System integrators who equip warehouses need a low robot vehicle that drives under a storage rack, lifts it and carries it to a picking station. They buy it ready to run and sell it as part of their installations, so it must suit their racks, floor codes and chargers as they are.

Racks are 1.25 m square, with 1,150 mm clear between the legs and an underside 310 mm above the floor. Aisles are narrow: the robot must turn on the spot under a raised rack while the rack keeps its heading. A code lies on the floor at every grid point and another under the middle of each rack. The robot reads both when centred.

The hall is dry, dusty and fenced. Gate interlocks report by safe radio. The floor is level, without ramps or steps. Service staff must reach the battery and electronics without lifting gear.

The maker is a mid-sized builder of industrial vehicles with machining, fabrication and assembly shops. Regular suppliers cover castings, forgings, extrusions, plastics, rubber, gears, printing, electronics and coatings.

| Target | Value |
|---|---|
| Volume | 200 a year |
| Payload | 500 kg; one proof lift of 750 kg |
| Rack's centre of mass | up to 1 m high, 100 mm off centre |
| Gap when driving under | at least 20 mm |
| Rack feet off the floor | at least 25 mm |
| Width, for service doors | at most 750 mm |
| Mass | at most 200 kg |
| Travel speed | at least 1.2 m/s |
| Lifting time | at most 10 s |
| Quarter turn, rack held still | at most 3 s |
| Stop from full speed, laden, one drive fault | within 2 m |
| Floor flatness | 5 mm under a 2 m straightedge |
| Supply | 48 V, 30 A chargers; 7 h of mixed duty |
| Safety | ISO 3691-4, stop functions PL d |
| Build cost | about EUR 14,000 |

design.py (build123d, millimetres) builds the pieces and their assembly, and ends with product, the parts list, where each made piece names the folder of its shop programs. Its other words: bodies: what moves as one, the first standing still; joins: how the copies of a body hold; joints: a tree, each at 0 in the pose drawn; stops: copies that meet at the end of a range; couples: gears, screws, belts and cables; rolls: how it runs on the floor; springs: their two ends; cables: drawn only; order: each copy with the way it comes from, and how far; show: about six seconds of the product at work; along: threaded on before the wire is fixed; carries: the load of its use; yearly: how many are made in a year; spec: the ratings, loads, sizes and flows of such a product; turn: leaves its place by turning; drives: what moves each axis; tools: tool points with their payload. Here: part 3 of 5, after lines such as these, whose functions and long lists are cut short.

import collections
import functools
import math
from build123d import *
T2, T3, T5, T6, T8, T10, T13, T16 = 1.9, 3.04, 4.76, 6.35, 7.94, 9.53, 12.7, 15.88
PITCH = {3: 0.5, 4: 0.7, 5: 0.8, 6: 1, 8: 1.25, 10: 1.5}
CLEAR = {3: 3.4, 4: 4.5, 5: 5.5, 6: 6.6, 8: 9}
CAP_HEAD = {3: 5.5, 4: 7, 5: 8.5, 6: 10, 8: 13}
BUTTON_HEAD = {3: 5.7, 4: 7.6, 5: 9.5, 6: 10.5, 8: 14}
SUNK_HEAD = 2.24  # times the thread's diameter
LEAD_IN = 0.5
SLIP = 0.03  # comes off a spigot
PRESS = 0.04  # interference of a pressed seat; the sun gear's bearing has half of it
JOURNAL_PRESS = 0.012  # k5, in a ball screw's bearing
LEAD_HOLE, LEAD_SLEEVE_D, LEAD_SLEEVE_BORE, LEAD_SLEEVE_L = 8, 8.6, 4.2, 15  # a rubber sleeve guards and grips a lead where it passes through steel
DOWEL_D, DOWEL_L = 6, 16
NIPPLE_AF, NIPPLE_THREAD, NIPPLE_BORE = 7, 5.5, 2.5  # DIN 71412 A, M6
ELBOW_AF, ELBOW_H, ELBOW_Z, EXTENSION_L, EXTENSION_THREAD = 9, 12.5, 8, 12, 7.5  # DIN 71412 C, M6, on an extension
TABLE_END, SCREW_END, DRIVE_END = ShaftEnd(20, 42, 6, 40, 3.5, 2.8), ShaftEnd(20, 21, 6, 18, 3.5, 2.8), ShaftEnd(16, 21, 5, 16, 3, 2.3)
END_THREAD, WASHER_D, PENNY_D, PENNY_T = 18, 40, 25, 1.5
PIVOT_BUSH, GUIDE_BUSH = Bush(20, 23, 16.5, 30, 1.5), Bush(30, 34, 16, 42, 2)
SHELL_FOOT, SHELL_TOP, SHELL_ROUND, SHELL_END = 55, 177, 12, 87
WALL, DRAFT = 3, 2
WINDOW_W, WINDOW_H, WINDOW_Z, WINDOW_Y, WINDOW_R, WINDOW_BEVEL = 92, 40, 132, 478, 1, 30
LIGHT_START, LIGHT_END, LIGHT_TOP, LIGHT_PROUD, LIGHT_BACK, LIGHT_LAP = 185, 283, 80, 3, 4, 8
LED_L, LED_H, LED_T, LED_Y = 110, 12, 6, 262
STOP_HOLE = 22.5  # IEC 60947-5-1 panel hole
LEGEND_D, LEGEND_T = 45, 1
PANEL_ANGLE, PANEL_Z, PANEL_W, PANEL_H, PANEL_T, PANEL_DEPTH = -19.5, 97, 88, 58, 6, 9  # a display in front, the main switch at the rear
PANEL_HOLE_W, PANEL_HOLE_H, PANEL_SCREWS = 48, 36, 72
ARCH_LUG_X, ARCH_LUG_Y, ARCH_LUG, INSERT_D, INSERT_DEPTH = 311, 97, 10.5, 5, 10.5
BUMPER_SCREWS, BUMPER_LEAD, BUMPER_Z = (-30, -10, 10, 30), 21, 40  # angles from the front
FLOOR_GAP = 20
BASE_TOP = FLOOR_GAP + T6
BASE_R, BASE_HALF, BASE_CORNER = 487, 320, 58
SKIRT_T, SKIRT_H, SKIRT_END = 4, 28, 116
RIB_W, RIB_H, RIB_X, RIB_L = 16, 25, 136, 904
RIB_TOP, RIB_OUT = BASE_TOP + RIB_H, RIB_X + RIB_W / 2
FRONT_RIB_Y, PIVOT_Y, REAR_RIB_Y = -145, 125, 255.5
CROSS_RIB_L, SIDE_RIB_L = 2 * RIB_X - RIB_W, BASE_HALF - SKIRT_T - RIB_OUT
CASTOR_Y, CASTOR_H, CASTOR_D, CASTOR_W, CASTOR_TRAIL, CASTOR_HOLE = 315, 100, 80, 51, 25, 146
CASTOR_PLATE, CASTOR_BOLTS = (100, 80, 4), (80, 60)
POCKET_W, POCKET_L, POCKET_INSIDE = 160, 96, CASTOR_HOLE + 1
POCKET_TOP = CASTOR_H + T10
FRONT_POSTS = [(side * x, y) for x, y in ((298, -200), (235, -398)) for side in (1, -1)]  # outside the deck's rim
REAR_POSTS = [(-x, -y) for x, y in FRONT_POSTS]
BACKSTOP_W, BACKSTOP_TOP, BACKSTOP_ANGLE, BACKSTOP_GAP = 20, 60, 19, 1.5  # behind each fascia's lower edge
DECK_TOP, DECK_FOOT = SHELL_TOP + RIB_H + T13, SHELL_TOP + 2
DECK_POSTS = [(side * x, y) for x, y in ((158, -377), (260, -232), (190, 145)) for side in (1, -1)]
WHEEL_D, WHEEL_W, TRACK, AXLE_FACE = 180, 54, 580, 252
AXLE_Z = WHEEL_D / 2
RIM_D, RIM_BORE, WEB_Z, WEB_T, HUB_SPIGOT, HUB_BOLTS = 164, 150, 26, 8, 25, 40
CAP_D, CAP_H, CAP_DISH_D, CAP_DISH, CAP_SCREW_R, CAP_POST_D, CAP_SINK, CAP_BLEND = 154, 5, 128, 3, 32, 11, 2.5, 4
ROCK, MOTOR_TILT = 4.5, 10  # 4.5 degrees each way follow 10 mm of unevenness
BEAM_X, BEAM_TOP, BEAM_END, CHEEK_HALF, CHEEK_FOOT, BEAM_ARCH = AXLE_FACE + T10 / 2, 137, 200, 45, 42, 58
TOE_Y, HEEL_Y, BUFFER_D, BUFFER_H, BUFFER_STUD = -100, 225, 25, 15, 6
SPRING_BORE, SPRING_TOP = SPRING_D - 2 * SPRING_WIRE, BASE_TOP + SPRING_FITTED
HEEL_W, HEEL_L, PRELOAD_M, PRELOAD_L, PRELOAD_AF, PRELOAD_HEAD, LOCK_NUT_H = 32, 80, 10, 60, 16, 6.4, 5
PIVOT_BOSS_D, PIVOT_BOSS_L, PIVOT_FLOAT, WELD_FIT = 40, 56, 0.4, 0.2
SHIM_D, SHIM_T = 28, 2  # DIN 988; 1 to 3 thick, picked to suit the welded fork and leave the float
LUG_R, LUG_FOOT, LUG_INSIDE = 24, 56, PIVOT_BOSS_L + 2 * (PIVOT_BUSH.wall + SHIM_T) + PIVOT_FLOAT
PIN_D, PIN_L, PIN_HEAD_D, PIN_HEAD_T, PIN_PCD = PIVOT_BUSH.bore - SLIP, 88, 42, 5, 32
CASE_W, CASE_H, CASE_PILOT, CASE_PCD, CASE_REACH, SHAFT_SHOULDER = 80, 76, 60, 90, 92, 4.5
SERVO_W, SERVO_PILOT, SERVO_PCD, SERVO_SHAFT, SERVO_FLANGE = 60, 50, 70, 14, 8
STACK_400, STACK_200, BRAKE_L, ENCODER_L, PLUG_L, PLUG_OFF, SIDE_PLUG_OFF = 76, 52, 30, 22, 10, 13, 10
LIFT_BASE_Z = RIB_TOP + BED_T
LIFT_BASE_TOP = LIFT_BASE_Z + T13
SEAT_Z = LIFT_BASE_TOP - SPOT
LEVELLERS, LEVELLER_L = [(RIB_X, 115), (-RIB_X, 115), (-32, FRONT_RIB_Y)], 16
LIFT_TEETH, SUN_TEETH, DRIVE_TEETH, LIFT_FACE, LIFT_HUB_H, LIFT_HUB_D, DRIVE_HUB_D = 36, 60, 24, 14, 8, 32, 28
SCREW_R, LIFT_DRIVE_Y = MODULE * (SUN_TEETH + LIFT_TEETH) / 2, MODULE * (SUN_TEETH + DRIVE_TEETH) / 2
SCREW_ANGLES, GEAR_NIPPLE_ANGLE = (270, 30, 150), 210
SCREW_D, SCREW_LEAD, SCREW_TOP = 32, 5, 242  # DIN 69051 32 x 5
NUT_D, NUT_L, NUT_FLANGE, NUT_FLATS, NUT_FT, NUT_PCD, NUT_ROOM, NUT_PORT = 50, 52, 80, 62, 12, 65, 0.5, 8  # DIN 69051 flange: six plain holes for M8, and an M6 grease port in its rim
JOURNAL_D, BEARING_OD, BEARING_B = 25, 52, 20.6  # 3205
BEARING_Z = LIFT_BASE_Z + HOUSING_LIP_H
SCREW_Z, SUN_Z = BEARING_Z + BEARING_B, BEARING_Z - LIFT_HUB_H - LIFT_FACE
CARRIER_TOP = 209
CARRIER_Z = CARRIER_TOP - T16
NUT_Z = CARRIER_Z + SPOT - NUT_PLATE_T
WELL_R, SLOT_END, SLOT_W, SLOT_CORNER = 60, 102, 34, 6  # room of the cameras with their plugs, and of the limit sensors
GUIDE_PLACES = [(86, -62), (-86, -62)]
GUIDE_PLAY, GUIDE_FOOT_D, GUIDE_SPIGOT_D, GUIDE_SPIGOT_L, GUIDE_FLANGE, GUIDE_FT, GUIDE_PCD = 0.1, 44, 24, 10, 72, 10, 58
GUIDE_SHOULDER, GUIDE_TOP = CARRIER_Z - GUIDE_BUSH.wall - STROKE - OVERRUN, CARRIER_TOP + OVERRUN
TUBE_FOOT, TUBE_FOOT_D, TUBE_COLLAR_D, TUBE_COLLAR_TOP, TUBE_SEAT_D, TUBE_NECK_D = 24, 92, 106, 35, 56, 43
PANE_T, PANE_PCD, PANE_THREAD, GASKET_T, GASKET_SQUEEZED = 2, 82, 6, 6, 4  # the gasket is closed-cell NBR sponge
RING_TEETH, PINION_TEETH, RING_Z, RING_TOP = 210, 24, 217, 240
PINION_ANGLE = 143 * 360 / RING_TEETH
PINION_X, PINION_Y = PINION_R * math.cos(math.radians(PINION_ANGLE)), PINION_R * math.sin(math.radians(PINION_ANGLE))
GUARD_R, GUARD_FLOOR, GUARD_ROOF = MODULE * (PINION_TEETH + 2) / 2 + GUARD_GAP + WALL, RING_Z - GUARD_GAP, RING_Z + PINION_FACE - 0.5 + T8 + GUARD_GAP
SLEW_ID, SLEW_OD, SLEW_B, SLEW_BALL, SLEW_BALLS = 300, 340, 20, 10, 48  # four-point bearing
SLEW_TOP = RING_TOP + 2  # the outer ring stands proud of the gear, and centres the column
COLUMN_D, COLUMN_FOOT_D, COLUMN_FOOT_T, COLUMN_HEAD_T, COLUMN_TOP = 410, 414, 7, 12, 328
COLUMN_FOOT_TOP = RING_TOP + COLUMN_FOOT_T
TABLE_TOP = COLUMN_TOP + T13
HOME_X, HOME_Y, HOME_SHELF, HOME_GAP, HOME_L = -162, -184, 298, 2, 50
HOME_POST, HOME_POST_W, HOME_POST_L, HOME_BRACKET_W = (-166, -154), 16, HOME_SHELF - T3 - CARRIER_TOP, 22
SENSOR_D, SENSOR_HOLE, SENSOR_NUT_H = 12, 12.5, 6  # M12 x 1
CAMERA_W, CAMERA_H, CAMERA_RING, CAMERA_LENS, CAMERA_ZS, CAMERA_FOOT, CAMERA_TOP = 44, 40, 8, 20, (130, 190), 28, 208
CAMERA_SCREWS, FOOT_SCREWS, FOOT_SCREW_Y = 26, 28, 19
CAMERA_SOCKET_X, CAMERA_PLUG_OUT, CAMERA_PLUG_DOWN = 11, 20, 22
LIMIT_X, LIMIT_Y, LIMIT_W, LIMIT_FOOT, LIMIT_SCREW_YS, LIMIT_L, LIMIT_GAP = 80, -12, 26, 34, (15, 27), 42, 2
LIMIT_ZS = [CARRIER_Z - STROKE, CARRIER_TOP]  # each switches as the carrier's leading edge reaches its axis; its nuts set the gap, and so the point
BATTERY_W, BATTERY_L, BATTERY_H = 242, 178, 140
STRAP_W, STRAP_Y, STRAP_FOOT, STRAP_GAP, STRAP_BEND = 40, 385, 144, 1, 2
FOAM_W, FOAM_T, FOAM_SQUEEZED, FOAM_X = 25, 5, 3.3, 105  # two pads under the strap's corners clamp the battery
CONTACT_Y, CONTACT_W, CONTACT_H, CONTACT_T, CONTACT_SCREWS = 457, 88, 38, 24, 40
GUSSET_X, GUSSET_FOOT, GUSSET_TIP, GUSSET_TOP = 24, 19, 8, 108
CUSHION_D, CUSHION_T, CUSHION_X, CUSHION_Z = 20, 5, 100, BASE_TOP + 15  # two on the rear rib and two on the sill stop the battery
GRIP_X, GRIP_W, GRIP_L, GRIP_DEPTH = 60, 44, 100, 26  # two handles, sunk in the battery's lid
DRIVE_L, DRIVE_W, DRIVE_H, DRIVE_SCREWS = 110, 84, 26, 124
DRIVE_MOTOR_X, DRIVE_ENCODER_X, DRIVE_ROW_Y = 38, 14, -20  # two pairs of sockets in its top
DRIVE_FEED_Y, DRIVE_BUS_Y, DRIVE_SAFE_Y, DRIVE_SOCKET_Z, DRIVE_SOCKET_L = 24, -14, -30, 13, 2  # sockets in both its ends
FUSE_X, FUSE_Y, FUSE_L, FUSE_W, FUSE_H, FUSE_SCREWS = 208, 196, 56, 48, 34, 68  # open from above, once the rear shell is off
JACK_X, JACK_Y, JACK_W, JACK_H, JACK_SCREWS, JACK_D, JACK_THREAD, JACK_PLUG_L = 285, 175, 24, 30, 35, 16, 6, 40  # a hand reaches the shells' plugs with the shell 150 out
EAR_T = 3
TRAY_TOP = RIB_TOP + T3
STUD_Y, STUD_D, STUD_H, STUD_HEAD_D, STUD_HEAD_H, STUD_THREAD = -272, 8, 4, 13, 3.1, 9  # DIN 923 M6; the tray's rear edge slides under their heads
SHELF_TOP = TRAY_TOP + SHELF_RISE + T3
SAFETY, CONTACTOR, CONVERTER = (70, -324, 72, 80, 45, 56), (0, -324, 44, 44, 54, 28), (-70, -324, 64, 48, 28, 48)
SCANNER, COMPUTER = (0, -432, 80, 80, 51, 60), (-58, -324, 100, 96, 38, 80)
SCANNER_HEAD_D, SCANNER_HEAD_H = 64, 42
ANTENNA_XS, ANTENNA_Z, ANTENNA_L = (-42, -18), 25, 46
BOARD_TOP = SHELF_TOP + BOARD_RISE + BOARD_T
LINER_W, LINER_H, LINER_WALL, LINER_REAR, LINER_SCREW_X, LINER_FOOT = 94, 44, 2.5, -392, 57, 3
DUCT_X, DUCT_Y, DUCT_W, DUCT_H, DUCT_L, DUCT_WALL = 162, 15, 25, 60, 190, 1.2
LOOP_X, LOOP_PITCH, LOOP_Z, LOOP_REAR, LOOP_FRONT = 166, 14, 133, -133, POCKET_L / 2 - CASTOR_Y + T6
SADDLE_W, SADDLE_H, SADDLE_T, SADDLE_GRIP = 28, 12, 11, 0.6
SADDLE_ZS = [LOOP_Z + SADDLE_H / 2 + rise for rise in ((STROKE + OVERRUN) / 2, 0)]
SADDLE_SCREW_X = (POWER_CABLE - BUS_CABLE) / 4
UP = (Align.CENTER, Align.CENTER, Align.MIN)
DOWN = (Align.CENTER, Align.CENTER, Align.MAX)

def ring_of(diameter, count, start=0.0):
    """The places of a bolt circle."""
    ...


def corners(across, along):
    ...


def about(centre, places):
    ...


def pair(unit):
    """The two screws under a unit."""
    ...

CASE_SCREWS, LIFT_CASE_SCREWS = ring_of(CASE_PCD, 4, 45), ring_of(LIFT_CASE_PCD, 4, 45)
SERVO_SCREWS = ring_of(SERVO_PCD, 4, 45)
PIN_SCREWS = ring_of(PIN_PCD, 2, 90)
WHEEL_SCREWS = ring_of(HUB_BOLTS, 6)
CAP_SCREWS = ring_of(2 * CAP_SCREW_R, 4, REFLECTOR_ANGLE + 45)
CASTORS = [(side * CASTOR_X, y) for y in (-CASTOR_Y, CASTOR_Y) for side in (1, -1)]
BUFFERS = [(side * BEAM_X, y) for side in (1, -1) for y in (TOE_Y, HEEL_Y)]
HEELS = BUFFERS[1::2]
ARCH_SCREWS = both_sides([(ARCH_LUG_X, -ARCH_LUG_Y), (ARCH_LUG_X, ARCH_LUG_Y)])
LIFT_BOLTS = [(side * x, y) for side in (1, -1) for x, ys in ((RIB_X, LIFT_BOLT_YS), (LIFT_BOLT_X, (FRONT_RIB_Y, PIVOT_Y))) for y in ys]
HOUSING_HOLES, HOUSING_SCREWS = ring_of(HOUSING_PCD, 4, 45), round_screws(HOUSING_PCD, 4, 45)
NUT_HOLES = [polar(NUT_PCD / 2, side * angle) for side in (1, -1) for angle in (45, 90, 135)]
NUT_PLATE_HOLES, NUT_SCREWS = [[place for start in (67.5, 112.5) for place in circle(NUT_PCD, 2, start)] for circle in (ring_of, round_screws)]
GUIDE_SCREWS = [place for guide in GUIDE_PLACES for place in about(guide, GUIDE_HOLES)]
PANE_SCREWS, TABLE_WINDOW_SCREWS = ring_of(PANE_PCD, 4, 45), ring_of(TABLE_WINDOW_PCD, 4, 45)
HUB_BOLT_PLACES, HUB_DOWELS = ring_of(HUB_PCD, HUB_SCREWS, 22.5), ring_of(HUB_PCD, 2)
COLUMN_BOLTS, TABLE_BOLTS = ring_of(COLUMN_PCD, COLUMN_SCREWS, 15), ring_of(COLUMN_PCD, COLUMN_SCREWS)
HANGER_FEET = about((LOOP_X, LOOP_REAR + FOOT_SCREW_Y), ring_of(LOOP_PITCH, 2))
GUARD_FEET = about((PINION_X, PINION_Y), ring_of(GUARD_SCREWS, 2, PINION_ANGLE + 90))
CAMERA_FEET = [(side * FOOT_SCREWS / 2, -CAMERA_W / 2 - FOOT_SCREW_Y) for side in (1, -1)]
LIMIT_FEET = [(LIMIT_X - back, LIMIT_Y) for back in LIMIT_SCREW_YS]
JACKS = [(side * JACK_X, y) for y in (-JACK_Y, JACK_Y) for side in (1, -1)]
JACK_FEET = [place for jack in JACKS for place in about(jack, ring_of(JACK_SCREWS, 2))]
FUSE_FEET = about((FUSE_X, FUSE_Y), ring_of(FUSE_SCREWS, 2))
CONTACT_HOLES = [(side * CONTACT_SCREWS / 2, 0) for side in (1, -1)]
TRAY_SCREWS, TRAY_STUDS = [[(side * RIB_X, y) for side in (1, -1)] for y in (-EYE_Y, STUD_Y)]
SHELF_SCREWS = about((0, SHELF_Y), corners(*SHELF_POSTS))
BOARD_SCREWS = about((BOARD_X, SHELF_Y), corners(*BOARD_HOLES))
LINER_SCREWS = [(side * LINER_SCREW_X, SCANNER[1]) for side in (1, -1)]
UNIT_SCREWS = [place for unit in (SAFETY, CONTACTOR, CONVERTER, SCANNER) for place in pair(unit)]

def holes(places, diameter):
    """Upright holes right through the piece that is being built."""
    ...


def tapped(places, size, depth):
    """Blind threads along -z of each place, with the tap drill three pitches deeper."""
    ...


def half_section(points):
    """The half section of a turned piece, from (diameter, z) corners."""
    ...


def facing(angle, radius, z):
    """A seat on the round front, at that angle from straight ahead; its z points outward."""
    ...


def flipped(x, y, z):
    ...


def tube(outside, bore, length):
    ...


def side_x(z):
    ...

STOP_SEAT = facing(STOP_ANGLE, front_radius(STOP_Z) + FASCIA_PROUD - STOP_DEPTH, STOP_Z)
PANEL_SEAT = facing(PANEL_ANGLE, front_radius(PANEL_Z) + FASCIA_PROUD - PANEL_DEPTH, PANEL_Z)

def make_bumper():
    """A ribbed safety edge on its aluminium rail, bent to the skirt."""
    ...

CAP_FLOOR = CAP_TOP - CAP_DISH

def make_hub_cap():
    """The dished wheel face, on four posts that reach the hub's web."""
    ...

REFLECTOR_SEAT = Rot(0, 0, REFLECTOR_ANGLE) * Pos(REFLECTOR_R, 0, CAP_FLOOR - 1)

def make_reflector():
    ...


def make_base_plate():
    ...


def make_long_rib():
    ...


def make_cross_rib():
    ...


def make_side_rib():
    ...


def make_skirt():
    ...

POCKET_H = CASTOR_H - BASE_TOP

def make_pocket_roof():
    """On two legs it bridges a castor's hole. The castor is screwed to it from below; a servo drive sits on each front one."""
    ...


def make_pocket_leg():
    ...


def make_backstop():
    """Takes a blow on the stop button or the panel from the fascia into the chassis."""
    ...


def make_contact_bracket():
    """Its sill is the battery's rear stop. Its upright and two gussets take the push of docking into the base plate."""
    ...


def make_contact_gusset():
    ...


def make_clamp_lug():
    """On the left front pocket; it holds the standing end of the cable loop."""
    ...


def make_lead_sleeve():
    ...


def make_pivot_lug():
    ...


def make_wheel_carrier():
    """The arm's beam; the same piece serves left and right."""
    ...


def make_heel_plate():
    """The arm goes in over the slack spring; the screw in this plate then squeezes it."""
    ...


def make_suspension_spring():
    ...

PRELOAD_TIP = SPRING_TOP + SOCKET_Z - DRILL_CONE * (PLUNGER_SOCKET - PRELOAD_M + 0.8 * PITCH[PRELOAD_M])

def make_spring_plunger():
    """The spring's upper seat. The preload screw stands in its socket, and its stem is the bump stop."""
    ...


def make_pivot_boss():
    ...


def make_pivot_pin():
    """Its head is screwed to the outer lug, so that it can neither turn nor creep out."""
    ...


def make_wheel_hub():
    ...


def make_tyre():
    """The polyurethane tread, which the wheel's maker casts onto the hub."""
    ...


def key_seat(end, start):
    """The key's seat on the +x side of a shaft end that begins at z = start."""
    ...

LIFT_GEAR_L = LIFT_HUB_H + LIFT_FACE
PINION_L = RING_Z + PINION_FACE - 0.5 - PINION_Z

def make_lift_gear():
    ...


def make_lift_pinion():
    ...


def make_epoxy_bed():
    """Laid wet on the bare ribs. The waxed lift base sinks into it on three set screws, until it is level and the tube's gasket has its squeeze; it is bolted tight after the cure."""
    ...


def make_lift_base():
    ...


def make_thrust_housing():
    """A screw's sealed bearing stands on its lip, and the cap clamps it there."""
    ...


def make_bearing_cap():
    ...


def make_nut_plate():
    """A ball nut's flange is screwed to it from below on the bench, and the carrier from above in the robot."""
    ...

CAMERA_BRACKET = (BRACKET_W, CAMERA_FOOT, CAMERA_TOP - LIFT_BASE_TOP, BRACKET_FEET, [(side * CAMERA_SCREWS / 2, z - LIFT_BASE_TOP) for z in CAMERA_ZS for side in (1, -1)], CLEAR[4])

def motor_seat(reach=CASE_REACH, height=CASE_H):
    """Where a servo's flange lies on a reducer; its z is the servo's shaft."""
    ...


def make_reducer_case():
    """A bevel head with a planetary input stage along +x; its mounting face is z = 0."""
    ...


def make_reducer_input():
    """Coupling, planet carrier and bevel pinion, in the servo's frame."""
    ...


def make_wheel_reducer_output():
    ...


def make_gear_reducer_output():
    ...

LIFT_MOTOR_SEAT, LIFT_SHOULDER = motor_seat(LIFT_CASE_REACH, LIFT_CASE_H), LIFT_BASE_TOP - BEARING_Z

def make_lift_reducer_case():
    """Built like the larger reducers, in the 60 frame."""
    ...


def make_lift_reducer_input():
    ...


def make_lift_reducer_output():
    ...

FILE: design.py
def make_lift_screw():
    """Its shoulder is z = 0, on the bearing. The ball track is left plain at its outer diameter"""
    top, step = SCREW_TOP - SCREW_Z, LEAD_IN - BEARING_B
    tip, end, journal = step - SCREW_END.length, SCREW_END.d - SLIP, JOURNAL_D + JOURNAL_PRESS
    with BuildPart() as screw:
        revolve(half_section([(0, tip), (end - 1, tip), (end, tip + LEAD_IN), (end, step), (journal - 1, step), (journal, step + LEAD_IN), (journal, 0), (SCREW_D, 0), (SCREW_D, top - 2), (SCREW_D - 4, top), (0, top)]))
        tapped([flipped(0, 0, tip)], 8, END_THREAD)
        extrude(key_seat(SCREW_END, tip), SCREW_END.key_w, mode=Mode.SUBTRACT)
    return screw.part


NUT_PORT_SEAT = Location(Plane((-NUT_FLATS / 2, 0, -NUT_FT / 2), (0, 0, 1), (-1, 0, 0)))


def make_lift_nut():
    """Its flange bears at z = 0; the grease port in its rim faces the lift's axis."""
    with BuildPart() as nut:
        Cylinder(NUT_FLANGE / 2, NUT_FT, align=DOWN)
        Box(NUT_FLATS, NUT_FLANGE, 2 * NUT_FT, mode=Mode.INTERSECT)
        Cylinder(NUT_D / 2, NUT_L - NUT_FT, align=UP)
        chamfer(nut.edges().group_by(Axis.Z)[-1], 0.8)
        holes([(0, 0)], SCREW_D + 0.4)
        holes(NUT_HOLES, CLEAR[8])
        with Locations(NUT_PORT_SEAT):
            Cylinder(3, NUT_PORT, align=DOWN, mode=Mode.SUBTRACT)
            Cylinder(NIPPLE_BORE / 2, NUT_FLATS / 2, align=DOWN, mode=Mode.SUBTRACT)
    return nut.part


def servo_section(start, length):
    """A length of the 60 frame, with its corners cleared for the screws."""
    with BuildPart() as block:
        with BuildSketch(Plane.XY.offset(-start)):
            Rectangle(SERVO_W, SERVO_W)
            with GridLocations(SERVO_W, SERVO_W, 2, 2):
                RectangleRounded(22, 22, 5, mode=Mode.SUBTRACT)
        extrude(amount=-length)
    return block.part


def make_servo_stator(stack):
    with BuildPart() as stator:
        with BuildSketch():
            RectangleRounded(SERVO_W, SERVO_W, 4)
        extrude(amount=-SERVO_FLANGE)
        add(servo_section(SERVO_FLANGE, stack - SERVO_FLANGE))
        Cylinder(SERVO_PILOT / 2 - SLIP / 2, 3, align=UP)
        holes([(0, 0)], SERVO_SHAFT + 0.1)
        holes(SERVO_SCREWS, CLEAR[5])
        with Locations((0, 0, -14)):
            Cylinder(15.5, stack - 24, align=DOWN, mode=Mode.SUBTRACT)
    return stator.part


def make_servo_rotor(stack):
    """Shaft with its key, magnets, brake disc and code disc."""
    disc, code, shaft = -stack - 6, -stack - BRAKE_L - 6, SERVO_SHAFT - SLIP
    with BuildPart() as rotor:
        revolve(half_section([(0, 30), (shaft, 30), (shaft, -14.2), (30, -14.2), (30, 10.2 - stack), (shaft, 10.2 - stack), (shaft, disc), (42, disc), (42, disc - 4), (shaft, disc - 4),
                              (shaft, code), (30, code), (30, code - 2), (0, code - 2)]))
        with Locations((0, 0, 9)):
            Box(SERVO_SHAFT / 2 + 2, 5, 18, align=(Align.MIN, Align.CENTER, Align.MIN))
    return rotor.part


def make_servo_brake():
    with BuildPart() as brake:
        add(servo_section(0, BRAKE_L))
        holes([(0, 0)], SERVO_SHAFT + 1)
        with Locations((0, 0, -5.7)):
            Cylinder(22, 4.6, align=DOWN, mode=Mode.SUBTRACT)
    return brake.part


REAR_SOCKETS = [flipped(side * PLUG_OFF, 0, -ENCODER_L) for side in (1, -1)]
SIDE_SOCKETS = [Location((-SERVO_W / 2, side * SIDE_PLUG_OFF, -ENCODER_L / 2), (0, -90, 0)) for side in (1, -1)]


def make_servo_encoder(sockets):
    """The rear cap, with the sockets for power and for the encoder."""
    with BuildPart() as cap:
        add(servo_section(0, ENCODER_L))
        Cylinder(20, 14, align=DOWN, mode=Mode.SUBTRACT)
        with Locations(*sockets):
            Cylinder(8, PLUG_L, align=UP)
    return cap.part


def make_servo_drive():
    with BuildPart() as drive:
        Box(DRIVE_SCREWS + 11, DRIVE_W, EAR_T, align=UP)
        Box(DRIVE_L, DRIVE_W, DRIVE_H - 4, align=UP)
        with Locations(*[(side * x, DRIVE_ROW_Y) for side in (1, -1) for x in (DRIVE_MOTOR_X, DRIVE_ENCODER_X)]):
            Box(16, 14, DRIVE_H, align=UP)
        with Locations(*[(0, y, DRIVE_SOCKET_Z) for y in (DRIVE_FEED_Y, DRIVE_BUS_Y, DRIVE_SAFE_Y)]):
            Box(DRIVE_L + 2 * DRIVE_SOCKET_L, 13, 12)
        with Locations((0, 18, DRIVE_H - 4)):
            with GridLocations(8, 0, 12, 1):
                Box(4, 40, 6, align=DOWN, mode=Mode.SUBTRACT)
        holes(ring_of(DRIVE_SCREWS, 2), CLEAR[4])
    return drive.part


# ---------------------------------------------------------------- Bought: bearings and castors


def make_flanged_bush(bush):
    """Its flange seats on z = 0, and its body goes down."""
    end, tight = bush.wall - bush.length, bush.outside + PRESS
    with BuildPart() as piece:
        revolve(half_section([(bush.bore, end), (bush.outside - 0.7, end), (tight, end + 1), (tight, 0), (bush.flange, 0), (bush.flange, bush.wall), (bush.outside, bush.wall), (bush.bore, 0)]))
    return piece.part


def make_inner_ring(bore, outside, width):
    land = bore + (outside - bore) / 3
    with BuildPart() as ring:
        revolve(half_section([(bore + 1, 0), (land, 0), (land, width), (bore + 1, width), (bore, width - LEAD_IN), (bore, LEAD_IN)]))
    return ring.part


def make_outer_ring(bore, outside, width):
    """With the balls and both seals, which lie a little below its faces."""
    land, lip = outside - (outside - bore) / 3, bore + (outside - bore) / 3 + 0.2
    half = [(outside, LEAD_IN), (outside - 1, 0), (land, 0), (land, 0.6), (lip, 0.6)]
    with BuildPart() as ring:
        revolve(half_section(half + [(d, width - z) for d, z in half[::-1]]))
    return ring.part


def make_rocker_buffer():
    with BuildPart() as buffer:
        Cylinder(BUFFER_D / 2, BUFFER_H, align=UP)
        Cylinder(3, BUFFER_STUD, align=DOWN)
    return buffer.part


def slewing_race(inside, outside):
    with BuildPart() as ring:
        with BuildSketch(Plane.XZ) as section:
            with Locations(((inside + outside) / 4, SLEW_B / 2)):
                Rectangle((outside - inside) / 2, SLEW_B)
            chamfer(section.vertices(), 0.8)
            with Locations(((SLEW_ID + SLEW_OD) / 4, SLEW_B / 2)):
                Circle(SLEW_BALL * 0.52, mode=Mode.SUBTRACT)
        revolve(axis=Axis.Z)
    return ring.part


def make_slewing_inner_ring():
    return slewing_race(SLEW_ID, SLEW_ID + 14)


def make_slewing_outer_ring():
    return slewing_race(SLEW_OD - 14, SLEW_OD)


def make_slewing_balls():
    pitch = (SLEW_ID + SLEW_OD) / 2
    with BuildPart() as balls:
        revolve(half_section([(pitch - 3, 9), (pitch + 3, 9), (pitch + 3, 16), (pitch - 3, 16)]))
        with Locations(*[(x, y, SLEW_B / 2) for x, y in ring_of(pitch, SLEW_BALLS, 2)]):
            Sphere(SLEW_BALL / 2)
    return balls.part


def make_castor_plate():
    """Its top is z = 0; the king pin and upper race hang below."""
    with BuildPart() as plate:
        with BuildSketch():
            RectangleRounded(*CASTOR_PLATE[:2], 8)
        extrude(amount=-CASTOR_PLATE[2])
        revolve(half_section([(0, -1), (66, -1), (66, -9), (16, -9), (16, -15), (26, -15), (26, -18), (0, -18)]))
        holes(corners(*CASTOR_BOLTS), CLEAR[8])
    return plate.part


def make_castor_fork():
    axle = CASTOR_D / 2 - CASTOR_H
    with BuildPart() as fork:
        revolve(half_section([(16.2, -9.1), (70, -9.1), (70, -14.9), (16.2, -14.9)]))
        with BuildSketch(Plane.YZ):
            Polygon((15, -14), (34, -14), (CASTOR_TRAIL + 13, axle), (CASTOR_TRAIL - 13, axle), (-8, -20), (15, -20), align=None)
            with Locations((CASTOR_TRAIL, axle)):
                Circle(13)
        extrude(amount=6, both=True)
        with Locations((0, CASTOR_TRAIL, axle)):
            Cylinder(6.05, 20, rotation=(0, 90, 0), mode=Mode.SUBTRACT)
    return fork.part


def make_castor_wheels():
    with BuildPart() as wheels:
        Cylinder(CASTOR_D / 2, CASTOR_W, rotation=(0, 90, 0))
        Box(13, 2 * CASTOR_D, 2 * CASTOR_D, mode=Mode.SUBTRACT)
        fillet(wheels.edges().filter_by(GeomType.CIRCLE), 2)
        Cylinder(6, 20, rotation=(0, 90, 0))
    return wheels.part


# ---------------------------------------------------------------- Bought: electrics


def make_battery():
    with BuildPart() as pack:
        Box(BATTERY_W, BATTERY_L, BATTERY_H, align=UP)
        fillet(pack.edges().filter_by(Axis.Z), 6)
        chamfer(pack.edges().group_by(Axis.Z)[-1], 2)
        with Locations((BATTERY_W / 2, -66, 124)):  # power socket
            Box(16, 26, 18, align=(Align.MIN, Align.CENTER, Align.CENTER))
        with Locations((-76, BATTERY_L / 2, 50)):  # charging socket
            Box(22, 14, 26, align=(Align.CENTER, Align.MIN, Align.CENTER))
        with Locations((100, -BATTERY_L / 2, 100)):  # socket for its bus and its remote switch
            Box(26, 3, 14, align=(Align.CENTER, Align.MAX, Align.CENTER))
        with Locations((GRIP_X, 0, BATTERY_H), (-GRIP_X, 0, BATTERY_H)):
            Box(GRIP_W, GRIP_L, GRIP_DEPTH, align=DOWN, mode=Mode.SUBTRACT)
            Box(10, GRIP_L, 6, align=DOWN)
    return pack.part


def make_battery_pad():
    with BuildPart() as pad:
        Box(FOAM_W, STRAP_W, FOAM_T, align=DOWN)
    return pad.part


def make_battery_cushion():
    with BuildPart() as cushion:
        Cone(CUSHION_D / 2 - 1.1, CUSHION_D / 2, CUSHION_T, align=DOWN)
    return cushion.part


def make_cable_duct():
    """With its lid on; the slots in its sides are left out."""
    with BuildPart() as duct:
        Box(DUCT_W, DUCT_L, DUCT_H, align=UP)
        with Locations((0, 0, DUCT_WALL)):
            Box(DUCT_W - 2 * DUCT_WALL, DUCT_L, DUCT_H - 2 * DUCT_WALL, align=UP, mode=Mode.SUBTRACT)
    return duct.part


def eared_box(length, width, height, screws):
    """A housing with two ears, screwed down from above."""
    with BuildPart() as box:
        Box(length, width, height, align=UP)
        fillet(box.edges().filter_by(Axis.Z), 3)
        Box(screws + 10, 16, EAR_T, align=UP)
        holes(ring_of(screws, 2), CLEAR[4])
    return box.part


def make_shell_socket():
    with BuildPart() as socket:
        add(eared_box(JACK_W, JACK_W, JACK_H, JACK_SCREWS))
        Cylinder(JACK_D / 2, JACK_H + JACK_THREAD + 2, align=UP)
    return socket.part


def make_shell_plug():
    """The socket's end is z = 0."""
    with BuildPart() as plug:
        revolve(half_section([(JACK_D, -JACK_THREAD), (19, -JACK_THREAD), (19, 8), (17, 8), (17, JACK_PLUG_L - 10), (13, JACK_PLUG_L), (0, JACK_PLUG_L), (0, 0), (JACK_D, 0)]))
    return plug.part


def make_contact_block():
    """Its back is z = 0, the two contacts face along z."""
    with BuildPart() as block:
        Box(CONTACT_W, CONTACT_H, CONTACT_T, align=UP)
        fillet(block.edges().filter_by(Axis.Z), 4)
        tapped([flipped(x, y, 0) for x, y in CONTACT_HOLES], 5, 12)
        with Locations(*[(side * CONTACT_W / 4, 0, CONTACT_T) for side in (1, -1)]):
            add(make_contact_pad(), mode=Mode.SUBTRACT)
    return block.part


def make_contact_pad():
    """Its rim lies inside the block."""
    with BuildPart() as pad:
        Box(32, 28, 6)
        chamfer(pad.edges().group_by(Axis.Z)[-1], 1)
        with Locations((0, 0, -3)):
            Box(36, 32, 2, align=DOWN)
    return pad.part


def unit_box(unit):
    """A housing that two M4 screws hold from below."""
    with BuildPart() as box:
        Box(*unit[2:5], align=UP)
        fillet(box.edges().filter_by(Axis.Z), 3)
        tapped([flipped(x - unit[0], 0, 0) for x, y in pair(unit)], 4, 9)
    return box.part


def make_fuse_block():
    with BuildPart() as block:
        add(eared_box(FUSE_L, FUSE_W, FUSE_H, FUSE_SCREWS))
        with Locations(*[(x, -10, FUSE_H) for x in (-18, -6, 6, 18)]):
            Box(6, 20, 9, align=UP)
    return block.part


def make_safety_controller():
    return unit_box(SAFETY)


def make_contactor():
    with BuildPart() as contactor:
        add(unit_box((*CONTACTOR[:4], 26, CONTACTOR[5])))
        Cylinder(20, CONTACTOR[4], align=UP)
        with Locations((0, 0, CONTACTOR[4])):  # terminal cover
            Box(*CONTACTOR[2:4], 12, align=DOWN)
        tapped([flipped(x - CONTACTOR[0], 0, 0) for x, y in pair(CONTACTOR)], 4, 9)
    return contactor.part


def finned(unit):
    with BuildPart() as box:
        add(unit_box(unit))
        with Locations((0, 0, unit[4])):
            with GridLocations(8, 0, unit[2] // 8 - 3, 1):
                Box(4, unit[3], 6, align=DOWN, mode=Mode.SUBTRACT)
    return box.part


def make_converter():
    return finned(CONVERTER)


def make_computer():
    """Its two stub antennas point forward, so that they pass under the deck's rim."""
    with BuildPart() as computer:
        add(finned(COMPUTER))
        with Locations(*[Location((x, -COMPUTER[3] / 2, ANTENNA_Z), (90, 0, 0)) for x in ANTENNA_XS]):
            Cone(5, 4, ANTENNA_L, align=UP)
    return computer.part


def make_scanner():
    with BuildPart() as scanner:
        add(unit_box(SCANNER))
        with Locations((0, 0, SCANNER[4])):
            Cone(SCANNER_HEAD_D / 2, SCANNER_HEAD_D / 2 - 3, SCANNER_HEAD_H, align=UP)
    return scanner.part


CAMERA_SOCKET = Location((CAMERA_SOCKET_X, CAMERA_W / 2, 0), (-90, 0, 0))


def make_camera():
    """It looks along z through a ring light."""
    with BuildPart() as camera:
        Box(CAMERA_W, CAMERA_W, CAMERA_H)
        fillet(camera.edges().filter_by(Axis.Z), 4)
        with Locations((0, 0, CAMERA_H / 2)):
            Cylinder(20, CAMERA_RING, align=UP)
            Cylinder(9, CAMERA_LENS, align=UP)
        tapped([Location((side * CAMERA_SCREWS / 2, -CAMERA_W / 2, 0), (90, 0, 0)) for side in (1, -1)], 4, 9)
        with Locations(CAMERA_SOCKET):
            Cylinder(SENSOR_D / 2, 8, align=DOWN, mode=Mode.SUBTRACT)
    return camera.part


def make_camera_plug():
    """An angled M12 plug: its thread goes in along -z, its lead leaves along +y."""
    with BuildPart() as plug:
        Cylinder(SENSOR_D / 2, 7, align=DOWN)
        Cylinder(7.5, CAMERA_PLUG_OUT + 7.5, align=UP)
        with Locations(Location((0, 0, CAMERA_PLUG_OUT), (-90, 0, 0))):
            Cone(7, 5, CAMERA_PLUG_DOWN, align=UP)
    return plug.part


def make_proximity_sensor(length):
    """Its sensing face is z = 0, the barrel lies below."""
    with BuildPart() as sensor:
        Cylinder(SENSOR_D / 2, length, align=DOWN)
        chamfer(sensor.edges().group_by(Axis.Z)[-1], LEAD_IN)
    return sensor.part

def make_sensor_plug():
    with BuildPart() as plug:
        revolve(half_section([(SENSOR_D, -5), (13, -5), (13, -26), (8, -36), (0, -36), (0, 0), (SENSOR_D, 0)]))
    return plug.part


def make_plug_nut():
    """The bright coupling nut of the home sensor's plug."""
    with BuildPart() as nut:
        revolve(half_section([(SENSOR_D, 6), (13.4, 6), (15, 5.2), (15, -4.2), (13.4, -5), (SENSOR_D, -5)]))
    return nut.part


def make_stop_body():
    """Collar and threaded barrel of a 22 mm stop button; the panel's face is z = 0."""
    with BuildPart() as body:
        revolve(half_section([(0, -13), (22, -13), (22, 0), (29.5, 0), (29.5, 7), (28, 8), (18.3, 8), (18.3, -3), (0, -3)]))
    return body.part


def make_stop_head():
    with BuildPart() as head:
        with Locations((0, 0, 13)):
            Cylinder(15, 12, align=UP)
        fillet(head.edges().group_by(Axis.Z)[-1], 5)
        with Locations((0, 0, 2)):
            Cylinder(9, 12, align=UP)
    return head.part


def make_stop_nut():
    return tube(29, 22, 6)


def make_stop_contacts():
    with BuildPart() as contacts:
        Box(29, 29, 6, align=DOWN)
        with Locations((5, 0, -6), (-5, 0, -6)):
            Box(9.7, 38, 26, align=DOWN)
    return contacts.part


def make_stop_legend():
    return tube(LEGEND_D, STOP_HOLE, LEGEND_T)


def panel_unit(depth):
    """A face plate in the fascia's recess, with its body behind."""
    with BuildPart() as unit:
        Box(PANEL_W, PANEL_H, PANEL_T, align=UP)
        fillet(unit.edges().filter_by(Axis.Z), 2)
        chamfer(unit.edges().group_by(Axis.Z)[0], LEAD_IN)
        Box(PANEL_HOLE_W - 3, PANEL_HOLE_H - 3, depth, align=DOWN)
        with Locations(*[(side * PANEL_SCREWS / 2, 0) for side in (1, -1)]):
            Cylinder(1.5, PANEL_T - 0.4, align=UP, mode=Mode.SUBTRACT)
    return unit.part


def make_display():
    with BuildPart() as display:
        add(panel_unit(16))
        with Locations((0, 0, PANEL_T)):
            Box(PANEL_SCREWS - 6, PANEL_H - 10, 0.5, align=DOWN, mode=Mode.SUBTRACT)
    return display.part


def make_main_switch():
    with BuildPart() as switch:
        add(panel_unit(30))
        with Locations((-10, 0, PANEL_T)):
            Cylinder(19, 4, align=UP)
            Box(8, 36, 13, align=UP)
        with Locations((22, 13, PANEL_T), (22, -13, PANEL_T)):  # reset button, and the key switch that opens the brakes
            Cylinder(8, 3, align=UP)
    return switch.part


def make_led_bar():
    with BuildPart() as bar:
        Box(LED_H, LED_L, LED_T, align=UP)
    return bar.part


# ---------------------------------------------------------------- Bought: fasteners


def screw(size, length, head, drive_top):
    with BuildPart() as piece:
        revolve(half_section([(0, -length), (size - 1, -length), (size, 0.5 - length), *head, (0, head[-1][1])]))
        with BuildSketch(Plane.XY.offset(head[-1][1])):
            RegularPolygon(drive_top / 2, 6, major_radius=False)
        extrude(amount=-0.4 * size, mode=Mode.SUBTRACT)
    return piece.part


@functools.cache
def make_screw(standard):
    """ISO 4762, ISO 7380, ISO 10642 and ISO 4026 socket screws, by their names."""
    kind, sizes = standard.split(" M")
    size, length = map(int, sizes.split("x"))
    if kind == "ISO4026":
        return screw(size, length, [(size, 0)], size / 2)
    if kind == "ISO4762":
        head = CAP_HEAD[size]
        return screw(size, length, [(size, 0), (head, 0), (head, 0.9 * size), (head - 0.2 * size, size)], {3: 2.5, 4: 3, 5: 4, 6: 5, 8: 6}[size])
    key = {3: 2, 4: 2.5, 5: 3, 6: 4, 8: 5}[size]
    if kind == "ISO7380":
        head = BUTTON_HEAD[size]
        return screw(size, length, [(size, 0), (head, 0), (head, 0.08 * size), (0.8 * head, 0.35 * size), (0.45 * head, 0.55 * size)], key)
    return screw(size, length, [(size, (1 - SUNK_HEAD) * size / 2), (SUNK_HEAD * size, 0)], key)


def make_preload_screw():
    with BuildPart() as piece:
        Cylinder(PRELOAD_M / 2, PRELOAD_L, align=DOWN)
        chamfer(piece.edges().group_by(Axis.Z)[0], 0.4 * PITCH[PRELOAD_M])
        with BuildSketch():
            RegularPolygon(PRELOAD_AF / 2, 6, major_radius=False)
        extrude(amount=PRELOAD_HEAD)
    return piece.part


def make_tray_stud():
    top = STUD_H + STUD_HEAD_H
    with BuildPart() as stud:
        revolve(half_section([(0, -STUD_THREAD), (5, -STUD_THREAD), (6, 0.5 - STUD_THREAD), (6, 0), (STUD_D, 0), (STUD_D, STUD_H), (STUD_HEAD_D, STUD_H), (STUD_HEAD_D, top - 0.6), (STUD_HEAD_D - 1.2, top), (0, top)]))
        with Locations((0, 0, top)):
            Box(1.6, STUD_HEAD_D, 1.6, align=DOWN, mode=Mode.SUBTRACT)
    return stud.part


def make_tapping_screw():
    with BuildPart() as piece:
        revolve(half_section([(0, -9.5), (0.4, -9.5), (2.2, -7.7), (2.2, 0), (4.2, 0), (4.2, 1), (2.8, 1.8), (0, 1.8)]))
    return piece.part


def hexagon(across, bore, length):
    with BuildPart() as piece:
        with BuildSketch():
            RegularPolygon(across / 2, 6, major_radius=False)
            Circle(bore / 2, mode=Mode.SUBTRACT)
        extrude(amount=length)
    return piece.part


def make_standoff(size, across, length, stud, depth):
    with BuildPart() as standoff:
        with BuildSketch():
            RegularPolygon(across / 2, 6, major_radius=False)
        extrude(amount=length)
        Cylinder(size / 2, stud, align=DOWN)
        with Locations((0, 0, length)):
            Cylinder(size / 2, depth, align=DOWN, mode=Mode.SUBTRACT)
    return standoff.part


def make_insert():
    with BuildPart() as insert:
        Cylinder(INSERT_D / 2, 8, align=DOWN)
        holes([(0, 0)], 4)
    return insert.part


def make_dowel():
    with BuildPart() as pin:
        Cylinder(DOWEL_D / 2, DOWEL_L, align=UP)
        chamfer(pin.edges().filter_by(GeomType.CIRCLE), 0.6)
    return pin.part


def make_key(end):
    with BuildPart() as key:
        with BuildSketch():
            SlotOverall(end.key_l, end.key_w)
        extrude(amount=end.key_w)
        chamfer(key.edges().filter_by(Axis.Z, reverse=True), 0.3)
    return key.part


def key_place(end):
    """Where the key lies on its shaft end."""
    return Location(Plane((end.d / 2 - end.seat, 0, end.length / 2), (0, 0, 1), (1, 0, 0)))


def nipple_head(foot):
    """The neck and bead that the coupler grips, on a stem of that length."""
    with BuildPart() as head:
        revolve(half_section([(0, 0), (6, 0), *[(d, foot + z) for d, z in ((6, 0), (4.9, 1.4), (4.9, 2.8), (6.5, 3.8), (6.5, 4.9), (3.2, 7.5), (0, 7.5))]]))
        with Locations((0, 0, foot + 7.5)):
            Cylinder(1, 1, mode=Mode.SUBTRACT)
        with Locations((0, 0, foot + 6.6)):  # the ball that closes it
            Sphere(0.9)
    return head.part


def make_grease_nipple(across, height, head_seat, foot, bore_top):
    """Straight or angled, by the seat of its head."""
    with BuildPart() as nipple:
        Cylinder(3, NIPPLE_THREAD, align=DOWN)
        chamfer(nipple.edges().group_by(Axis.Z)[0], 0.6)
        with BuildSketch():
            RegularPolygon(across / 2, 6, major_radius=False, rotation=30)
        extrude(amount=height)
        add(head_seat * nipple_head(foot))
        with Locations((0, 0, bore_top)):
            Cylinder(NIPPLE_BORE / 2, NIPPLE_THREAD + bore_top, align=DOWN, mode=Mode.SUBTRACT)
    return nipple.part


STRAIGHT_NIPPLE = (NIPPLE_AF, 3, Location(), 3, 3)
ANGLED_NIPPLE = (ELBOW_AF, ELBOW_H, Location((0, 0, ELBOW_Z), (0, 90, 0)), ELBOW_AF / 2, ELBOW_Z)


def make_nipple_extension():
    with BuildPart() as extension:
        add(make_standoff(6, ELBOW_AF, EXTENSION_L, NIPPLE_THREAD, EXTENSION_THREAD))
        holes([(0, 0)], NIPPLE_BORE)
    return extension.part


# ---------------------------------------------------------------- Where things lie

SIDES = [Location(), Rot(0, 0, 180)]  # left and right, or front and rear
AXLES = [side * Location(Plane((AXLE_FACE, 0, AXLE_Z), (0, 1, 0), (1, 0, 0))) for side in SIDES]
BEAMS = [Location(Plane((side * BEAM_X - T10 / 2, 0, AXLE_Z), (0, 1, 0), (1, 0, 0))) for side in (1, -1)]
PIVOTS = [Location(Plane((side * BEAM_X, PIVOT_Y, AXLE_Z), (0, side, 0), (side, 0, 0))) for side in (1, -1)]
PIN_SEATS = [pivot * Pos(0, 0, LUG_INSIDE / 2 + T13) for pivot in PIVOTS]
# The four gearmotors: left wheel, right wheel, table, lift
CASES = [AXLES[0] * Rot(0, 0, 180 - MOTOR_TILT), AXLES[1] * Rot(0, 0, MOTOR_TILT), Pos(PINION_X, PINION_Y, CARRIER_Z), Location(Plane((0, LIFT_DRIVE_Y, LIFT_BASE_TOP), (0, 1, 0), (0, 0, -1)))]
SERVOS = [*[case * motor_seat() * Rot(0, 0, -90) for case in CASES[:2]], CASES[2] * motor_seat(), CASES[3] * LIFT_MOTOR_SEAT]
BRAKES = [servo * Pos(0, 0, -stack) for servo, stack in zip(SERVOS, (STACK_400, STACK_400, STACK_400, STACK_200))]
ENCODERS = [brake * Pos(0, 0, -BRAKE_L) for brake in BRAKES]
PINION_SHAFT = CASES[2] * Rot(0, 0, PINION_ANGLE + 180 + 180 / PINION_TEETH)
LIFT_SHAFT = Pos(0, LIFT_DRIVE_Y, LIFT_BASE_TOP) * Rot(0, 0, 180 / DRIVE_TEETH - 90) * Rot(180, 0, 0)
PINION_SEAT, LIFT_PINION_SEAT = PINION_SHAFT * Pos(0, 0, SHAFT_SHOULDER), LIFT_SHAFT * Pos(0, 0, LIFT_SHOULDER)
SCREW_AXES = [Rot(0, 0, angle) * Pos(SCREW_R, 0, 0) for angle in SCREW_ANGLES]
SCREW_SHAFTS = [axis * Pos(0, 0, SCREW_Z) * Rot(0, 0, 180 + 180 / LIFT_TEETH) for axis in SCREW_AXES]
LIFT_GEARS = [shaft * flipped(0, 0, -BEARING_B) for shaft in SCREW_SHAFTS]
WASHERS = [*[gear * Pos(0, 0, LIFT_GEAR_L) for gear in LIFT_GEARS], *[Pos(x, y, GUIDE_TOP) for x, y in GUIDE_PLACES], PINION_SEAT * Pos(0, 0, PINION_L)]
DRIVE_SEATS = [Pos(x, y, POCKET_TOP) for x, y in CASTORS[:2]]
STOPS = [side * STOP_SEAT * Pos(0, 0, LEGEND_T) for side in SIDES]
PANELS = [side * PANEL_SEAT for side in SIDES]
LIMITS = [Location((SLOT_END - LIMIT_GAP, LIMIT_Y, z), (0, 90, 0)) for z in LIMIT_ZS]
LIMIT_NUTS = [Location((x, LIMIT_Y, z), (0, turn, 0)) for x, turn in ((LIMIT_X, 90), (LIMIT_X - T3, -90)) for z in LIMIT_ZS]
HOME = Pos(HOME_X, HOME_Y, COLUMN_TOP - 0.55 * 6 - HOME_GAP)
CAMERAS = [Location((0, 0, CAMERA_ZS[0]), (0, 180, 0)), Pos(0, 0, CAMERA_ZS[1])]
CAMERA_PLUGS = [CAMERAS[0] * CAMERA_SOCKET * Rot(0, 0, 180), CAMERAS[1] * CAMERA_SOCKET]
SHELL_PLUGS = [Pos(x, y, BASE_TOP + JACK_H + JACK_THREAD + 2) for x, y in JACKS]
CONTACT_SEAT = Location(Plane((0, CONTACT_Y, WINDOW_Z), (-1, 0, 0), (0, 1, 0)))
CUSHIONS = [Location((side * CUSHION_X, y, CUSHION_Z), (turn, 0, 0)) for y, turn in ((REAR_RIB_Y + RIB_W / 2, 90), (CONTACT_Y - T6, -90)) for side in (1, -1)]
NUTS = [axis * Pos(0, 0, NUT_Z) for axis in SCREW_AXES]
NUT_PORTS = [nut * NUT_PORT_SEAT for nut in NUTS]
SADDLES = [Location((LOOP_X, y, z), (turn, 0, 0)) for y, z, turn in zip((LOOP_REAR, LOOP_FRONT), SADDLE_ZS, (90, -90))]
LED_Z = (SHELL_FOOT + LIGHT_TOP) / 2
LEDS = [Pos(side * (side_x(LED_Z) - WALL - LIGHT_BACK), LED_Y, LED_Z) * Rot(0, -side * (90 + DRAFT), 0) for side in (1, -1)]


def at(places, z):
    return [Pos(x, y, z) for x, y in places]


def under(places, z):
    return [flipped(x, y, z) for x, y in places]


def within(frames, places):
    return [frame * place for frame in frames for place in places]


def lifted(frames, z):
    return within(frames, [Pos(0, 0, z)])


# Screws by their job: the standard, and where each head lies. Those of the chassis, wheels, lift and table get medium thread locker.
SCREWS = {
    "Castor screw": ("ISO7380 M8x12", within(at(CASTORS, CASTOR_H), under(corners(*CASTOR_BOLTS), -CASTOR_PLATE[2]))),
    "Bumper screw": ("ISO7380 M5x8", within(SIDES, [facing(angle, BASE_R - SKIRT_T, BUMPER_Z) * Rot(180, 0, 0) for angle in BUMPER_SCREWS])),
    "Servo screw": ("ISO4762 M5x16", within(SERVOS, under(SERVO_SCREWS, -SERVO_FLANGE))),
    "Wheel reducer screw": ("ISO4762 M6x20", within(CASES[:2], at(CASE_SCREWS, T10))),
    "Gear reducer screw": ("ISO10642 M6x25", within(CASES[2:3], at(CASE_SCREWS, T16))),
    "Lift reducer screw": ("ISO10642 M5x25", within(CASES[3:], at(LIFT_CASE_SCREWS, T13))),
    "Wheel screw": ("ISO4762 M6x20", within(AXLES, at(WHEEL_SCREWS, WEB_Z + WEB_T))),
    "Hub cap screw": ("ISO4762 M4x35", within(AXLES, at(CAP_SCREWS, CAP_FLOOR - CAP_SINK))),
    "Pivot screw": ("ISO4762 M5x16", within(PIN_SEATS, at(PIN_SCREWS, PIN_HEAD_T))),
    "Housing screw": ("ISO4762 M6x30", at(HOUSING_SCREWS, SCREW_Z + T5)),
    "End screw": ("ISO10642 M8x20", lifted(WASHERS[:-1], T8)),
    "Pinion screw": ("ISO10642 M8x20", lifted(WASHERS[-1:], T8)),
    "Guard screw": ("ISO7380 M5x16", at(GUARD_FEET, GUARD_FLOOR)),
    "Lift pinion screw": ("ISO7380 M5x12", lifted([LIFT_PINION_SEAT], LIFT_GEAR_L + PENNY_T)),
    "Lift post screw": ("ISO4762 M8x20", at(GUIDE_SCREWS, SEAT_Z + GUIDE_FT)),
    "Lift base screw": ("ISO4762 M8x30", at(LIFT_BOLTS, LIFT_BASE_TOP)),
    "Levelling screw": (f"ISO4026 M8x{LEVELLER_L}", at(LEVELLERS, RIB_TOP + LEVELLER_L)),
    "Window screw": ("ISO7380 M3x6", under(PANE_SCREWS, TUBE_FOOT - PANE_T) + at(TABLE_WINDOW_SCREWS, TABLE_TOP - 0.5)),
    "Bracket screw": ("ISO7380 M5x12", at(CAMERA_FEET + LIMIT_FEET, LIFT_BASE_TOP + T3)),
    "Camera screw": ("ISO7380 M4x10", [Location((x, -CAMERA_W / 2 - T3, z + LIFT_BASE_TOP), (90, 0, 0)) for x, z in CAMERA_BRACKET[4]]),
    "Lift nut screw": ("ISO4762 M6x25", at(NUT_SCREWS, CARRIER_TOP)),
    "Nut flange screw": ("ISO4762 M8x20", within(NUTS, under(NUT_HOLES, -NUT_FT))),
    "Home bracket screw": ("ISO4762 M6x16", at([HOME_POST], HOME_SHELF)),
    "Home post screw": ("ISO4762 M6x30", under([HOME_POST], CARRIER_Z)),
    "Hanger screw": ("ISO7380 M5x12", under(HANGER_FEET, CARRIER_Z - T3)),
    "Saddle screw": ("ISO4762 M4x20", within(SADDLES, [Pos(SADDLE_SCREW_X, 0, SADDLE_T)])),
    "Slewing hub screw": ("ISO4762 M8x50", at(HUB_BOLT_PLACES, SLEW_TOP + T5)),
    "Column screw": ("ISO4762 M8x20", at(COLUMN_BOLTS, COLUMN_FOOT_TOP)),
    "Table screw": ("ISO10642 M8x25", at(TABLE_BOLTS, TABLE_TOP)),
    "Home flag": ("ISO7380 M6x10", under([(HOME_X, HOME_Y)], COLUMN_TOP)),
    "Drive screw": ("ISO7380 M4x10", within(DRIVE_SEATS, at(ring_of(DRIVE_SCREWS, 2), EAR_T))),
    "Socket screw": ("ISO7380 M4x8", at(JACK_FEET + FUSE_FEET, BASE_TOP + EAR_T)),
    "Contact screw": ("ISO10642 M5x16", within([CONTACT_SEAT], under(CONTACT_HOLES, -T6))),
    "Strap screw": ("ISO7380 M6x16", at([(RIB_X, STRAP_Y), (-RIB_X, STRAP_Y)], RIB_TOP + T2)),
    "Unit screw": ("ISO7380 M4x10", under(UNIT_SCREWS + SHELF_SCREWS, RIB_TOP) + under(pair(COMPUTER), SHELF_TOP - T3)),
    "Shelf screw": ("ISO7380 M4x10", at(SHELF_SCREWS, SHELF_TOP)),
    "Board screw": ("ISO7380 M3x6", at(BOARD_SCREWS, BOARD_TOP)),
    "Liner screw": ("ISO7380 M3x6", at(LINER_SCREWS, TRAY_TOP + LINER_FOOT)),
    "Tray screw": ("ISO7380 M8x16", at(TRAY_SCREWS, TRAY_TOP)),
    "Post screw": ("ISO10642 M5x16", under(FRONT_POSTS + REAR_POSTS + DECK_POSTS, FLOOR_GAP)),
    "Panel screw": ("ISO7380 M3x8", within(PANELS, under([(side * PANEL_SCREWS / 2, 0) for side in (1, -1)], -WALL))),
    "Rear shell screw": ("ISO10642 M4x12", at(REAR_POSTS, SHELL_TOP)),
    "Front shell screw": ("ISO10642 M4x12", at(FRONT_POSTS, SHELL_TOP)),
    "Deck screw": ("ISO10642 M4x12", at(DECK_POSTS, DECK_TOP)),
    "Arch screw": ("ISO10642 M4x16", under(ARCH_SCREWS, FLOOR_GAP)),
}


def placed(places, piece):
    return [place * piece for place in places]


def screws(job):
    return placed(SCREWS[job][1], make_screw(SCREWS[job][0]))


if __name__ == "__main__":
    assembly = Compound(children=[
        Pos(0, 0, FLOOR_GAP) * make_base_plate(),  # Base plate-1
        *placed(at([(RIB_X, 0), (-RIB_X, 0)], BASE_TOP), make_long_rib()),  # Long rib
        *placed(at([(0, y) for y in (FRONT_RIB_Y, PIVOT_Y, REAR_RIB_Y)], BASE_TOP), make_cross_rib()),  # Cross rib
        *placed(at([(side * (RIB_OUT + SIDE_RIB_L / 2), y) for y in (FRONT_RIB_Y, PIVOT_Y) for side in (1, -1)], BASE_TOP), make_side_rib()),  # Side rib
        *placed(lifted(SIDES, BASE_TOP), make_skirt()),  # Skirt
        *placed(within(at(CASTORS, BASE_TOP), [side * Location(Plane((POCKET_INSIDE / 2, 0, POCKET_H / 2), (0, 1, 0), (1, 0, 0))) for side in SIDES]), make_pocket_leg()),  # Pocket leg
        *placed(at(CASTORS, CASTOR_H), make_pocket_roof()),  # Pocket roof
        *placed(lifted(PIVOTS, LUG_INSIDE / 2) + lifted(PIVOTS, -LUG_INSIDE / 2 - T13), make_pivot_lug()),  # Pivot lug
        *placed(within(SIDES, [facing(side * BACKSTOP_ANGLE, BASE_R - SKIRT_T - BACKSTOP_GAP - T6, BASE_TOP) for side in (1, -1)]), make_backstop()),  # Backstop
        Location((0, CONTACT_Y, BASE_TOP), (90, 0, 0)) * make_contact_bracket(),  # Contact bracket-1
        *placed([Location(Plane((side * GUSSET_X - T6 / 2, CONTACT_Y, BASE_TOP), (0, 1, 0), (1, 0, 0))) for side in (1, -1)], make_contact_gusset()),  # Contact gusset
        Location((LOOP_X, LOOP_FRONT, CASTOR_H), (90, 0, 0)) * make_clamp_lug(),  # Clamp lug-1
        *placed([*within(SIDES, [facing(BUMPER_LEAD, BASE_R - 0.2 - LEAD_SLEEVE_L, BUMPER_Z)]), Pos(HOME_X, HOME_Y, CARRIER_Z)], make_lead_sleeve()),  # Lead sleeve
        *placed(at(CASTORS, CASTOR_H), make_castor_plate()),  # Castor plate
        *placed(at(CASTORS, CASTOR_H), make_castor_fork()),  # Castor fork
        *placed(at(about((0, CASTOR_TRAIL), CASTORS), CASTOR_D / 2), make_castor_wheels()),  # Castor wheel
        SIDES[0] * make_bumper(),  # Front bumper-1
        SIDES[1] * make_bumper(),  # Rear bumper-1

        *placed(BEAMS, make_wheel_carrier()),  # Wheel carrier
        *placed(at(HEELS, BEAM_TOP), make_heel_plate()),  # Heel plate
        *placed(lifted(PIVOTS, -PIVOT_BOSS_L / 2), make_pivot_boss()),  # Pivot boss
        *placed(within(PIVOTS, [Pos(0, 0, PIVOT_BOSS_L / 2), flipped(0, 0, -PIVOT_BOSS_L / 2)]), make_flanged_bush(PIVOT_BUSH)),  # Pivot bush
        *placed(PIN_SEATS, make_pivot_pin()),  # Pivot pin
        *placed(within(PIVOTS, [flipped(0, 0, LUG_INSIDE / 2), Pos(0, 0, -LUG_INSIDE / 2)]), tube(SHIM_D, PIVOT_BUSH.bore, SHIM_T)),  # Pivot shim
        *placed(at(HEELS, BASE_TOP), make_suspension_spring()),  # Suspension spring
        *placed(at(HEELS, SPRING_TOP), make_spring_plunger()),  # Spring plunger
        *placed(at(HEELS, PRELOAD_TIP + PRELOAD_L), make_preload_screw()),  # Preload screw
        *placed(at(HEELS, BEAM_TOP + T10), hexagon(PRELOAD_AF, PRELOAD_M, LOCK_NUT_H)),  # Lock nut
        *placed(at(BUFFERS, BASE_TOP), make_rocker_buffer()),  # Rocker buffer
        *placed(AXLES, make_wheel_hub()),  # Wheel hub
        *placed(AXLES, make_tyre()),  # Tyre
        *placed(AXLES, make_hub_cap()),  # Hub cap
        *placed(within(AXLES, [REFLECTOR_SEAT]), make_reflector()),  # Reflector

        *placed(CASES[:2], make_reducer_case()),  # Wheel reducer case
        *placed(SERVOS[:2], make_reducer_input()),  # Wheel reducer input
        *placed(AXLES, make_wheel_reducer_output()),  # Wheel reducer output
        CASES[2] * make_reducer_case(),  # Gear reducer case-1
        SERVOS[2] * make_reducer_input(),  # Gear reducer input-1
        PINION_SHAFT * make_gear_reducer_output(),  # Gear reducer output-1
        CASES[3] * make_lift_reducer_case(),  # Lift reducer case-1
        SERVOS[3] * make_lift_reducer_input(),  # Lift reducer input-1
        LIFT_SHAFT * make_lift_reducer_output(),  # Lift reducer output-1
        *placed(SERVOS[:3], make_servo_stator(STACK_400)),  # Servo stator
        *placed(SERVOS[:3], make_servo_rotor(STACK_400)),  # Servo rotor
        *placed(BRAKES[:3], make_servo_brake()),  # Servo brake
        *placed(ENCODERS[:3], make_servo_encoder(REAR_SOCKETS)),  # Servo encoder
        SERVOS[3] * make_servo_stator(STACK_200),  # Lift servo stator-1
        SERVOS[3] * make_servo_rotor(STACK_200),  # Lift servo rotor-1
        BRAKES[3] * make_servo_brake(),  # Lift servo brake-1
        ENCODERS[3] * make_servo_encoder(SIDE_SOCKETS),  # Lift servo encoder-1

        Pos(0, 0, RIB_TOP) * make_epoxy_bed(),  # Epoxy bed-1
        Pos(0, 0, LIFT_BASE_Z) * make_lift_base(),  # Lift base-1
        *placed(lifted(SCREW_AXES, LIFT_BASE_Z), make_thrust_housing()),  # Thrust housing
        *placed(lifted(SCREW_AXES, BEARING_Z), make_outer_ring(JOURNAL_D, BEARING_OD, BEARING_B)),  # Screw bearing outer ring
        *placed(lifted(SCREW_AXES, BEARING_Z), make_inner_ring(JOURNAL_D, BEARING_OD, BEARING_B)),  # Screw bearing inner ring
        *placed(lifted(SCREW_AXES, SCREW_Z), make_bearing_cap()),  # Bearing cap
        *placed(SCREW_SHAFTS, make_lift_screw()),  # Lift screw
        *placed(NUTS, make_lift_nut()),  # Lift nut
        *placed(NUTS, make_nut_plate()),  # Nut plate
        *placed(NUT_PORTS, make_nipple_extension()),  # Nipple extension
        *placed(lifted(NUT_PORTS, EXTENSION_L), make_grease_nipple(*ANGLED_NIPPLE)),  # Angled nipple
        *placed(LIFT_GEARS, make_lift_gear()),  # Lift gear
        LIFT_PINION_SEAT * make_lift_pinion(),  # Lift pinion-1
